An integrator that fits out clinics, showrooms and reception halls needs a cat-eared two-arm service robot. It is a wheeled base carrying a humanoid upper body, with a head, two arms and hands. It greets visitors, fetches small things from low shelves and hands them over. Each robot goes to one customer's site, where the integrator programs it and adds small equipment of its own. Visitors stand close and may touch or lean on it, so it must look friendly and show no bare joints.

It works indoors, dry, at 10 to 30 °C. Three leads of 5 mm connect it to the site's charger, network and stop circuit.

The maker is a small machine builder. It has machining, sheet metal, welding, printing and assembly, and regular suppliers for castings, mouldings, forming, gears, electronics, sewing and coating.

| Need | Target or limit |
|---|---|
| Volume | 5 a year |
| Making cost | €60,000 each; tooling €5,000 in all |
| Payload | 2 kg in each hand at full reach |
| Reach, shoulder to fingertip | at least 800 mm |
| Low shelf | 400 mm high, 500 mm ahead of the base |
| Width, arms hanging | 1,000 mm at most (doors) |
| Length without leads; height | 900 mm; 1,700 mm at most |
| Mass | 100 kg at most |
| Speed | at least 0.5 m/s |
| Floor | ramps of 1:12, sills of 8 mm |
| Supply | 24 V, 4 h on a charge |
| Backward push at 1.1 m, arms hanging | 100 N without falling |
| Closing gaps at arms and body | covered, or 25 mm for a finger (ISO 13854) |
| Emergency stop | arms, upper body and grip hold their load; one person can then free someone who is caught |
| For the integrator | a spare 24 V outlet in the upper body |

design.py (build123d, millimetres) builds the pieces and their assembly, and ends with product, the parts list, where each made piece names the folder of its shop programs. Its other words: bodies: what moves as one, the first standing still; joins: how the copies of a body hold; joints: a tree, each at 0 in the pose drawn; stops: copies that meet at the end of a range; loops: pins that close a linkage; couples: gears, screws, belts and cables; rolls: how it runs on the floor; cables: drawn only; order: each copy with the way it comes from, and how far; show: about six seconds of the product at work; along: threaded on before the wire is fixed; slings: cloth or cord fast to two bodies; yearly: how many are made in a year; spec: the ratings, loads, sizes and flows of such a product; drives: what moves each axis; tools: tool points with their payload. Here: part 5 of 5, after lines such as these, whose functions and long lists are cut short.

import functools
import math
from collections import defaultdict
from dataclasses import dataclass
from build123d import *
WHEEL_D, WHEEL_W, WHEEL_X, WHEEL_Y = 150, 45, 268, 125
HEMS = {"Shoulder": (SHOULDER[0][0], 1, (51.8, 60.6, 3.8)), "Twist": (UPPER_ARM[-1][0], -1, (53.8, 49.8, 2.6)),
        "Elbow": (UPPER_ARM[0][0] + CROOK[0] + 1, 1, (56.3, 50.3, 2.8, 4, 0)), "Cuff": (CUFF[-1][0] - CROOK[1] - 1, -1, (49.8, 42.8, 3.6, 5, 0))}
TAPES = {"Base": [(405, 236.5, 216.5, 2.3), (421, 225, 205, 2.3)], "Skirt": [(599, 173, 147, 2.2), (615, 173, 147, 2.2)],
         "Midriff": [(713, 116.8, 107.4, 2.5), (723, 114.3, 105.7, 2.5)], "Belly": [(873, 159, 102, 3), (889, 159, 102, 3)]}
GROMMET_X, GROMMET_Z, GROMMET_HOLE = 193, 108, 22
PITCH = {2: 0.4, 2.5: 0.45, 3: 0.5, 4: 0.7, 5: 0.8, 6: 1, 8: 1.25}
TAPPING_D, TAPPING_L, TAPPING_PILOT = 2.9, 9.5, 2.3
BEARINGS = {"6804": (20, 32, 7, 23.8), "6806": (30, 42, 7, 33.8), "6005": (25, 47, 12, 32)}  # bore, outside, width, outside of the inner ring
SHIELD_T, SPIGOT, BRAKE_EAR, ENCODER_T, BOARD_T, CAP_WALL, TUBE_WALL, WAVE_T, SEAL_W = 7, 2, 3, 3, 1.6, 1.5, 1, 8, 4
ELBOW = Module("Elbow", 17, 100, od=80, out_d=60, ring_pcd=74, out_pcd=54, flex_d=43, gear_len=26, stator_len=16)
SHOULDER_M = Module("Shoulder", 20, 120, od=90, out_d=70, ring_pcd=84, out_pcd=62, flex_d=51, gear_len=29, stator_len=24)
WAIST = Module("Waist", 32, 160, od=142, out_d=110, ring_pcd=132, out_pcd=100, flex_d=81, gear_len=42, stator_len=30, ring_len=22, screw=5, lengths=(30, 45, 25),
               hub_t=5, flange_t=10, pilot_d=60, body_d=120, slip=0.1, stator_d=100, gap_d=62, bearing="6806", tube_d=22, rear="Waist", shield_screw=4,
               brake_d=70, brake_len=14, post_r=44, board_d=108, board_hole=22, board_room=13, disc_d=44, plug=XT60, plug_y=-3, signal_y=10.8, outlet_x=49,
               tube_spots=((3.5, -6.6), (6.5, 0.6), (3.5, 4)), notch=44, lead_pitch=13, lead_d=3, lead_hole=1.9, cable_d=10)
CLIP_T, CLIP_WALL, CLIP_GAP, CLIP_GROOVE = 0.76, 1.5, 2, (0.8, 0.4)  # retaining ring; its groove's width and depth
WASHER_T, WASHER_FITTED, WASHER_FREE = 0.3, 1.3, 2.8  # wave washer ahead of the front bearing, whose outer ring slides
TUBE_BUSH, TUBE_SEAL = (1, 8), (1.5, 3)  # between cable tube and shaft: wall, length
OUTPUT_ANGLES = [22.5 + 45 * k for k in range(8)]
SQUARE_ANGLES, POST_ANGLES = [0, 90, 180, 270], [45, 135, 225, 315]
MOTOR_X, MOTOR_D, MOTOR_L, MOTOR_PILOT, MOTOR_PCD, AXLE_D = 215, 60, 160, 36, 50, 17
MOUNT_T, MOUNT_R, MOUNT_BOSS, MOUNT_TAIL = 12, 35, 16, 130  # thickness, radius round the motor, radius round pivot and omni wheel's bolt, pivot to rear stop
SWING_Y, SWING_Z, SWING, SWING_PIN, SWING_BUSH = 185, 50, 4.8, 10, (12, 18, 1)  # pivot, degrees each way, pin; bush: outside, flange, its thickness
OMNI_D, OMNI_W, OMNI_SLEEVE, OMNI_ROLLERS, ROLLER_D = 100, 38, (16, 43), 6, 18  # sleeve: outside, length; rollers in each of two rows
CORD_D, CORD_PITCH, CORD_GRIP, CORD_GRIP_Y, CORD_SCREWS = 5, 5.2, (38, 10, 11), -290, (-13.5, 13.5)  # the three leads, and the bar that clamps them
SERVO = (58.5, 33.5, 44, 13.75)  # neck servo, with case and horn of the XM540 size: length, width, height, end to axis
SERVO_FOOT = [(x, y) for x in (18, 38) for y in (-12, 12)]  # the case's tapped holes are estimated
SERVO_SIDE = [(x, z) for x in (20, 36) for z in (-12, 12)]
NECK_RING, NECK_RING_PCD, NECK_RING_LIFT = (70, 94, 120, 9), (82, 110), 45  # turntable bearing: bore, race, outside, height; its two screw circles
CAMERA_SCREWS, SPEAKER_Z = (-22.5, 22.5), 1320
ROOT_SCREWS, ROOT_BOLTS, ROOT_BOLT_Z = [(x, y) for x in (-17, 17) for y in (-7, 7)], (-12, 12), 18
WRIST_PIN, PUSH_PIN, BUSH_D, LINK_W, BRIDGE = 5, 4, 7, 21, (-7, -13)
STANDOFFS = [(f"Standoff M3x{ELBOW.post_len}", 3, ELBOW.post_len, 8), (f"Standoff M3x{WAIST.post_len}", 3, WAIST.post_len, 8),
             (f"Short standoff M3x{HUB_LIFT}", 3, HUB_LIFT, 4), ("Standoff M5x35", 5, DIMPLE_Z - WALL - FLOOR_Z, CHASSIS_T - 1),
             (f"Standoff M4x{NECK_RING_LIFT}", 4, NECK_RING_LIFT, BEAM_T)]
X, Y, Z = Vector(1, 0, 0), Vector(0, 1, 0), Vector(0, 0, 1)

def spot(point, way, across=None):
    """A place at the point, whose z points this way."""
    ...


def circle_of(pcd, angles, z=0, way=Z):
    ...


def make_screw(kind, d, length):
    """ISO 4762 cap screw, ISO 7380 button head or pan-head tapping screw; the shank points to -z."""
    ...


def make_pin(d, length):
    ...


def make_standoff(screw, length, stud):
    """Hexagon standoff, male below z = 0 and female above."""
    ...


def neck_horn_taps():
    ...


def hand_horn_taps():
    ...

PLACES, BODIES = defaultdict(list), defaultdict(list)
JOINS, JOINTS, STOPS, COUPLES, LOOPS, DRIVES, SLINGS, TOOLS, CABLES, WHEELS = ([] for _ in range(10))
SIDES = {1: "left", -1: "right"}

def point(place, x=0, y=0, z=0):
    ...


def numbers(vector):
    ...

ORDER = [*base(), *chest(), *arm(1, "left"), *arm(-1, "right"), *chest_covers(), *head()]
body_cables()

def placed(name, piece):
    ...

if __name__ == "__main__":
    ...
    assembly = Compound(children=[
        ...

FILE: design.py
        *placed("Standoff M4x45", make_standoff(*STANDOFFS[4][1:])),  # Standoff M4x45
        *placed("Screw M3x30", make_screw("ISO4762", 3, 30)),  # Screw M3x30
        *placed("Screw M2.5x12", make_screw("ISO4762", 2.5, 12)),  # Screw M2.5x12
        *placed("Screw M5x20", make_screw("ISO4762", 5, 20)),  # Screw M5x20
        *placed("Button screw M4x10", make_screw("ISO7380", 4, 10)),  # Button screw M4x10
        *placed("Screw M3x12", make_screw("ISO4762", 3, 12)),  # Screw M3x12
        *placed("Screw M4x12", make_screw("ISO4762", 4, 12)),  # Screw M4x12
        *placed("Button screw M4x12", make_screw("ISO7380", 4, 12)),  # Button screw M4x12
        *placed("Button screw M4x16", make_screw("ISO7380", 4, 16)),  # Button screw M4x16
        *placed("Button screw M5x20", make_screw("ISO7380", 5, 20)),  # Button screw M5x20
        *placed("Dowel 16x32", make_pin(16, 32)),  # Dowel 16x32
        *placed("Dowel 3x10", make_pin(3, 10)),  # Dowel 3x10
        *placed("Screw M8x55", make_screw("ISO4762", 8, 55)),  # Screw M8x55
        *placed("Dowel 10x40", make_pin(10, 40)),  # Dowel 10x40
        *placed("Dowel 5x30", make_pin(5, 30)),  # Dowel 5x30
        *placed("Dowel 4x30", make_pin(4, 30)),  # Dowel 4x30
        *placed("Dowel 4x20", make_pin(4, 20)),  # Dowel 4x20
        *placed("Tapping screw", make_screw("TAPPING", TAPPING_D, TAPPING_L)),  # Tapping screw
        *placed("Button screw M2.5x8", make_screw("ISO7380", 2.5, 8)),  # Button screw M2.5x8
        *placed("Screw M3x8", make_screw("ISO4762", 3, 8)),  # Screw M3x8
        *placed("Screw M4x8", make_screw("ISO4762", 4, 8)),  # Screw M4x8
        *placed("Screw M2.5x6", make_screw("ISO4762", 2.5, 6)),  # Screw M2.5x6
        *placed("Screw M2.5x10", make_screw("ISO4762", 2.5, 10)),  # Screw M2.5x10
        *placed("Button screw M2.5x5", make_screw("ISO7380", 2.5, 5)),  # Button screw M2.5x5
    ])


# ---------------------------------------------------------------- the product
def made(name, material, finish, **more):
    return {name: {"folder": name.lower().replace(" ", "_"), "material": material, "finish": finish, **more}}


def bought(name, what, finish=None, grams=None, taps=(), material=None, flexible=False):
    """taps: (place, thread, depth) of the holes that screws go into; a negative depth is a stud."""
    entry = {"bought": what, "finish": finish, "grams": grams, "material": material, "flexible": flexible,
             "threads": [{"male": depth < 0, "d": d, "pitch": PITCH.get(d, 1), "from": numbers(place.position), "to": numbers(point(place, z=-abs(depth)))} for place, d, depth in taps]}
    return {name: {key: value for key, value in entry.items() if value}}


def taps(places, d, depth):
    return [(place, d, depth) for place in places]


ALU, HARD_ALU, STEEL = "aluminium 6061-T6", "aluminium 7075-T6", "mild steel S235"
WHITE, LILAC = "#f3f4f1 paint", "#c4c2dc plastic"
PIECES = {}
# The waist gives 2.1 Nm x 161 x 0.7 = 237 Nm, and its reducer bears 281 on average; a full bow with 2 kg in each outstretched hand asks about 190.
for m, motor, weights in ((ELBOW, "60 W 0.35 Nm", (190, 190, 50, 120, 50)), (SHOULDER_M, "100 W 0.6 Nm", (265, 265, 80, 190, 80)), (WAIST, "200 W 2.1 Nm", (850, 900, 300, 620, 300))):
    gear, winding = f"strain wave reducer SHG-{m.size}-{m.ratio}-2SO with crossed-roller bearing", f"frameless brushless motor {m.stator_d} x {m.stator_len}, 24 V {motor}"
    PIECES |= (made(f"{m.name} housing", ALU, "aluminium") | made(f"{m.name} shaft", "steel C45", "steel") | made(f"{m.name} hub", ALU, "aluminium") | made(f"{m.name} cable tube", "stainless steel 304", "steel")
               | bought(f"{m.name} reducer ring", gear, "steel", weights[0]) | bought(f"{m.name} wave generator", gear, "blackened steel", weights[2])
               | bought(f"{m.name} reducer output", gear, "steel", weights[1], taps(circle_of(m.out_pcd, OUTPUT_ANGLES, -m.hub_t), m.screw, 2 * m.screw + 3))
               | bought(f"{m.name} stator", winding, "copper", weights[3]) | bought(f"{m.name} rotor", winding, "blackened steel", weights[4]))
for m, torque, grams in ((ELBOW, 0.6, 65), (WAIST, 2.5, 280)):
    brake = f"spring-applied brake {m.brake_d} x {m.brake_len}, 24 V {torque} Nm"
    PIECES |= (made(f"{m.rear} end shield", ALU, "aluminium") | made(f"{m.rear} cap", "PA12", "dark grey plastic") | made(f"{m.rear} driver board", "FR4", "green plastic")
               | bought(f"{m.rear} brake", brake, "zinc steel", grams) | bought(f"{m.rear} brake disc", brake, "brown plastic", grams // 6)
               | bought(f"{m.rear} motor encoder", f"two-pole magnetic encoder ring, bore {m.journal - 1}", "black plastic", 8)
               | bought(f"{m.rear} output encoder", f"reflective absolute code disc {m.disc_d} for iC-PZ, bore {m.tube_d}", "aluminium", 3)
               | bought(f"{m.rear} wave washer", f"wave spring washer for a {m.seat_d} bore, {WASHER_T} thick, {WASHER_FREE} high when free, 60 N at {WASHER_FITTED}", "blackened steel",
                        material="spring steel", flexible=True)
               | bought(f"{m.rear} retaining ring", f"single-turn retaining ring (circlip without lugs) for a {m.journal} shaft, {CLIP_T} thick", "blackened steel", material="spring steel", flexible=True)
               | bought(f"{m.rear} tube bush", f"dry-running plain bush {m.tube_d} x {m.tube_d + 2 * TUBE_BUSH[0]} x {TUBE_BUSH[1]}", "yellow plastic", material="acetal (POM)")
               | bought(f"{m.rear} tube seal", f"lip seal {m.tube_d} x {m.tube_d + 2 * TUBE_SEAL[0]:g} x {TUBE_SEAL[1]}", "black rubber", material="rubber FKM")
               | bought(f"Shaft seal {m.journal}", f"shaft seal {m.journal} x {m.seat_d - 2} x {SEAL_W}", "black rubber", 2, material="rubber NBR"))
for name in BEARINGS:
    PIECES |= bought(f"Bearing {name} inner ring", f"BEARING {name}") | bought(f"Bearing {name} outer ring", f"BEARING {name}")
for name, screw, length, stud in STANDOFFS:
    PIECES |= bought(name, f"hexagon standoff M{screw} x {length}, male and female", "brass", None, [(Pos(), screw, -stud), (Pos(0, 0, length), screw, min(length - 1, 2.5 * screw))], "brass C360")
for name in PLACES:
    size = name.split()[-1]
    if "crew M" in name:
        PIECES |= bought(name, ("ISO4762 " if name.startswith("Screw") else "ISO7380 ") + size, "zinc steel" if name.startswith("Cover") else "blackened steel")
    elif name.startswith("Dowel"):
        PIECES |= bought(name, "ISO2338 " + size)
for name in ("Chassis", "Post", "Deck"):
    PIECES |= made(name, STEEL, "dark grey paint")
for name in ("Motor mount", "Swing lug", "Front lug", "Waist stand", "Idler stand", "Roll idler stand", "Hip plate", "Chest floor", "Chest side", "Shoulder beam", "Shoulder neck", "Arm tube", "Fork plate"):
    PIECES |= made(name, ALU, "aluminium")
for name in ("Waist cheek", "Idler cheek", "Roll ring", "Roll cheek", "Twist seat", "Elbow ring", "Elbow cheek", "Forearm seat", "Wrist root", "Wrist link"):
    PIECES |= made(name, HARD_ALU, "aluminium")
for name in ("Dome", "Belly", "Breast", "Back", "Breast top", "Wing left", "Wing right", "Face", "Skull", "Ear left", "Ear right", "Neck post", "Shoulder shell A", "Shoulder shell B",
             "Upper arm shell outer", "Upper arm shell inner", "Cuff outer", "Cuff inner", "Forearm shell"):
    PIECES |= made(name, "PA12", WHITE)
# The sleeves' fabric is a four-way stretch knit, polyester with 20 % elastane, that stretches to twice its length. At the ends of the ranges, once their
# folds have paid out, they stretch: skirt 35 %, midriff 32 %, twist sleeve 44 %, elbow sleeve 49 %.
for name in ("Skirt front", "Skirt back", "Midriff front", "Midriff back", "Twist sleeve", "Elbow sleeve A", "Elbow sleeve B"):
    PIECES |= made(name, "fabric", LILAC)
for name in HEMS:
    PIECES |= made(f"{name} hoop", "PA12", "#f3f4f1 plastic")
for name, (low, high) in TAPES.items():
    PIECES |= bought(f"{name} tape", f"hook and loop tape {math.dist(low[:2], high[:2]):.0f} wide, self-adhesive hook side and sew-on loop side", "#f3f4f1 plastic", material="fabric")
for name in ("Palm inner", "Palm outer", "Fingers"):
    PIECES |= made(name, "PA12", "#e6dfd0 plastic")
WHEEL_MOTOR = "brushless servo gear motor 24 V 150 W, planetary gearbox 30:1, with driver, encoder and spring-applied brake with release input"
OMNI = f"double-row omni wheel {OMNI_D} x {OMNI_W} on ball bearings, polyurethane rollers, 54 kg"
FORE_ACTUATOR = "hollow actuator size 11, 24 V 20 W brushless, strain wave 100:1, with driver, encoder and spring-applied brake 0.15 Nm"
PUSH_ACTUATOR = "ball screw linear actuator 20 mm, 24 V 20 W, 500 N, stroke 24, with driver, encoder and spring-applied brake"  # 5 Nm at both ends of the wrist's range
NECK_SERVO, WRIST_SERVO = "CAN bus servo 58.5 x 33.5 x 44, 12 V, 10.6 Nm at stall", "self-locking worm gear CAN bus servo 40 x 20 x 35, brushless, 24 V 20 W, 7.5 Nm at stall"
GRIP_SERVO = "self-locking worm gear CAN bus servo 40 x 20 x 35, 24 V 5 W 1.5 Nm, 2.5 at stall"  # both worms keep their hold when the drives are cut
NECK_BEARING = f"turntable ball bearing {NECK_RING[2]} x {NECK_RING[0]} x {NECK_RING[3]}, aluminium rings"
PIECES |= (made("Base cover left", "ABS", "#f3f4f1 plastic") | made("Base cover right", "ABS", "#f3f4f1 plastic") | made("Chest panel", "aluminium 5052-H32", "#6c705e paint")
           | made("Visor", "PA12", "#a58c4a paint") | made("Eye left", "resin", "#101c4a plastic") | made("Eye right", "resin", "#101c4a plastic")
           | made("Head bracket", "aluminium 5052-H32", "aluminium") | made("Sensor plate", "aluminium 5052-H32", "aluminium") | made("Trunnion", "steel C45", "steel")
           | made("Grip pad", "rubber NBR", "#e6dfd0 plastic") | made("Distribution board", "FR4", "green plastic")
           | bought("Swing bush", f"flanged sintered bronze bush {SWING_PIN} x {SWING_BUSH[0]} x {MOUNT_T}", "brass", material="sintered bronze")
           | bought("Neck bearing outer ring", NECK_BEARING, "aluminium", 105)
           | bought("Neck bearing inner ring", NECK_BEARING, "aluminium", 75, taps(circle_of(NECK_RING_PCD[0], POST_ANGLES, NECK_RING[3]), 4, NECK_RING[3]))
           | bought("Wrist fuse", "splitter for 24 V, CAN and brake release, with fuse 4 A", "black plastic", 5)
           | bought("Wheel motor", WHEEL_MOTOR, "black paint", 2100, taps(circle_of(MOTOR_PCD, POST_ANGLES), 5, 11))
           | bought("Wheel axle", WHEEL_MOTOR, "steel", 220, [(Pos(0, 0, WHEEL_X + WHEEL_W / 2 - MOTOR_X - 1), 6, 18)])
           | bought("Wheel", f"drive wheel {WHEEL_D} x {WHEEL_W}, aluminium hub with keyed bore {AXLE_D}, polyurethane tread", "dark grey plastic", 900, material=ALU)
           | bought("Axle washer", "shaft end washer 6.4 x 24 x 2", "zinc steel", 7, material=STEEL)
           | bought("Omni sleeve", OMNI, "steel", 60) | bought("Omni wheel", OMNI, "dark grey plastic", 290)
           | bought("Battery", "LiFePO4 battery pack 24 V 40 Ah, 100 A, with protection board and thermistor", "#2a3c66 plastic", 9500)
           | bought("Computer", "fanless computer 12 V 35 W, with CAN, Ethernet and USB-C 5 V 3 A", "black paint", 1400)
           | bought("Contactor", "DC contactor 24 V 80 A with mirror contact", "black plastic", 190) | bought("Safety relay", "two-channel safety relay 24 V with radio stop, reset and a break output", "yellow plastic", 280)
           | bought("Converter", "DC converter 24 V to 12 V 120 W", "aluminium", 260) | bought("Main switch", "remote battery isolator 24 V with fuses 30 A, 10 A and 5 A, and charge terminals", "red plastic", 300)
           | bought("Fan", "fan 80 x 25, 24 V 2 W", "black plastic", 80) | bought("Grommet", f"grommet for a {GROMMET_HOLE} hole", "black rubber", 3, material="rubber")
           | bought("Stop button", "emergency stop button 22 mm, two break contacts 24 V", "red plastic", 55, [(Pos(), 22, -14)])
           | bought("Power switch", "latching push button switch 22 mm, 24 V", "steel", 35, [(Pos(), 22, -14)])
           | bought("Wheel release", "latching push button switch 22 mm, 24 V 5 A, one make and two positively opening break contacts", "blue plastic", 45, [(Pos(), 22, -14)])
           | bought("Brake release", "momentary push button switch 22 mm, 24 V 5 A", "blue plastic", 35, [(Pos(), 22, -14)])
           | bought("Axis selector", "rotary selector switch 22 mm, one pole, twelve positions, break before make, 24 V 2 A", "black plastic", 40, [(Pos(), 22, -14)])
           | bought("Cord grip", f"cable clamp bar for three {CORD_D} mm leads", "black plastic", 4, material="PA6")
           | bought("Button nut", "ring nut M22 x 1", "black plastic", 3, [(Pos(0, 0, 6), 22, 6)])
           | bought("Neck servo", NECK_SERVO, "black plastic", 150, taps([spot((x, y, -SERVO[2] / 2), -Z) for x, y in SERVO_FOOT]
                                                                       + [spot((x, s * SERVO[1] / 2, z), s * Y) for x, z in SERVO_SIDE for s in (-1, 1)], 2.5, 5))
           | bought("Neck horn", NECK_SERVO, "aluminium", 15, taps(*neck_horn_taps()))
           | bought("Forearm actuator", FORE_ACTUATOR, "black paint", 490) | bought("Forearm output", FORE_ACTUATOR, "steel", 110, taps([Pos(x, y, 0) for x, y in ROOT_SCREWS], 3, 8))
           | bought("Wrist actuator", PUSH_ACTUATOR, "black paint", 150) | bought("Wrist rod", PUSH_ACTUATOR, "steel", 18)
           | bought("Wrist bush", f"sintered bronze bush {WRIST_PIN} x {BUSH_D} x 20", "brass", 3, material="sintered bronze")
           | bought("Wrist servo", WRIST_SERVO, "black plastic", 78) | bought("Wrist horn", WRIST_SERVO, "aluminium", 10, taps(*hand_horn_taps()))
           | bought("Finger servo", GRIP_SERVO, "black plastic", 68) | bought("Finger horn", GRIP_SERVO, "aluminium", 10, taps(*hand_horn_taps()))
           | bought("Depth camera", "USB depth camera 5 V with microphones and hub", "black plastic", 90, taps([spot((x, 0, 0), -Z) for x in CAMERA_SCREWS], 3, 6))
           | bought("Eye camera", "USB board camera 5 V", "black plastic", 4) | bought("Speaker", "USB speaker 36 mm, 5 V 2 W", "black plastic", 22)
           | bought("Tapping screw", f"TAPPING {TAPPING_D}x{TAPPING_L}"))


def both(joint, left, right):
    return {f"left {joint}": left, f"right {joint}": right}


def show(*moves):
    pose, steps = {name: 0 for name in AXES}, []
    for seconds, move in moves:
        pose = pose | move
        steps.append({"move": pose, "seconds": seconds})
    return steps


AXES = [entry["joint"] for entry in DRIVES if "wheel" not in entry["joint"]]
FIRST = {"waist roll": both("shoulder roll", 20, 20)}  # hanging arms would meet the base
for hand in SIDES.values():
    FIRST |= {f"{hand} shoulder pitch": {f"{hand} shoulder roll": 30},  # above 85 degrees the arm must stand out to pass the wing
              f"{hand} shoulder roll": {f"{hand} elbow": 60},  # inward, a straight arm would meet the base
              f"{hand} wrist pitch": {name: 0 for name in AXES if name != f"{hand} wrist pitch"}}
for joint in JOINTS:
    joint.update({"after": FIRST[joint["name"]]} if joint["name"] in FIRST else {})

# Supply rails:
#   24 V battery, 40 Ah, 100 A: plus > main switch with its fuses, which the power switch on the rear turns on. The black tether lead charges it there.
#     Black leads go from its minus to the base distribution board, the converter, the safety relay and the main switch, where the charger's minus ends.
#   24 V drive rail, fuse 30 A: main switch > two contactors in series > base distribution board. The computer keeps the drives' sum under 30 A.
#     Its ports feed the wheel motors (own drivers; fuses 15 A) and the fans (fuses 2 A). The base stands still while the arms work under load.
#     The trunk, 4 mm2 and XT60 > waist pitch board > waist roll board > chest distribution board. Each waist board passes 30 A and gives its motor 16 (peak: 12).
#     Each arm, fuse 15 A, 1.5 mm2 and XT30 > shoulder pitch > shoulder roll > arm twist > elbow > forearm actuator. Each arm board passes 15 A and
#     gives its motor 8 (peak: shoulder 6.8, elbow 4.7). Forearm actuator > fuse 4 A > wrist actuator, and wrist servo > finger servo (four wires).
#     The two distribution boards are alike, so the chest's has a trunk outlet and a small port to spare.
#   12 V logic rail, fuse 10 A: main switch > converter > computer, which stays on when the drives are cut. Its CAN (grey) joins at the base board's inlet.
#   12 V neck rail, 3 A: the chest board's converter > neck yaw servo > neck pitch servo; each is limited to 1.5 A, which gives 3.6 Nm.
#   5 V, 2 A, and the cameras' data: one shielded USB-C cable (blue), unbroken from the computer to the depth camera, whose hub feeds eye cameras and speaker.
#   24 V safety rail, fuse 5 A: main switch > safety relay, and the wheel release. It stays live after a stop; the charger feeds it if the battery is flat.
# Each module's driver board runs its motor (three orange wires) and brake (two red wires), reads the motor's magnet and the output's code disc
# by sensors on its underside, and passes 24 V, CAN and the release lines on. The signal cord carries CANH, CANL and five release lines; each board takes one.
# Stop button on the back (yellow cable) and remote stop (white lead) > safety relay > both contactor coils: the drive rail opens, all brakes close,
# and the worms of wrist yaw and fingers hold.
# Rescue: safety relay's break output > both contactors' mirror contacts > brake release > axis selector > chest board (violet leads). So the release is live
# only after a stop, only while its guarded button is held, and for one axis at a time: waist pitch, waist roll, and on each arm shoulder pitch, shoulder roll,
# twist, elbow, or forearm with wrist. A module's line shorts its motor's winding too: fully loaded, the waist sinks at about 4 degrees a second to its end stop,
# and a shoulder at about 6.
# The wheel release on the base latches, so that the robot can be pushed. Its two break contacts lie in both channels of the stop loop (yellow cable):
# while it is latched the contactors stay open, and the robot drives again only once it is let go and the safety relay is reset.
product = {
    "name": "Cat-eared two-arm service robot",
    "yearly": 5,
    "pieces": PIECES, "bodies": dict(BODIES), "joins": JOINS, "joints": JOINTS, "stops": STOPS, "couples": COUPLES, "loops": LOOPS,
    "drives": DRIVES, "tools": TOOLS, "slings": SLINGS, "cables": CABLES,
    "rolls": {"along": [0, -1, 0], "wheels": WHEELS},
    "order": ORDER,
    "show": show(
        (1.2, {"roll": 300, "neck yaw": 30, **both("shoulder roll", 12, 12)}),
        (1.6, {"waist pitch": 25, "neck yaw": 0, "neck pitch": 20, **both("shoulder pitch", 60, 60), **both("elbow", 30, 30), **both("wrist pitch", 25, 25), **both("grip", 60, 60)}),
        (0.5, both("grip", 30, 30)),
        (1.4, {"waist pitch": 0, "neck pitch": 0, **both("shoulder pitch", 20, 45), **both("elbow", 85, 70), **both("forearm twist", 80, -80)}),
        (1.4, {"waist roll": 12, "neck yaw": -35, **both("shoulder roll", 12, 45), **both("arm twist", 25, -45), **both("wrist yaw", -30, 30), "right grip": 70})),
    "spec": {"grams": 91000, "volts": 24, "run_hours": 4},
}
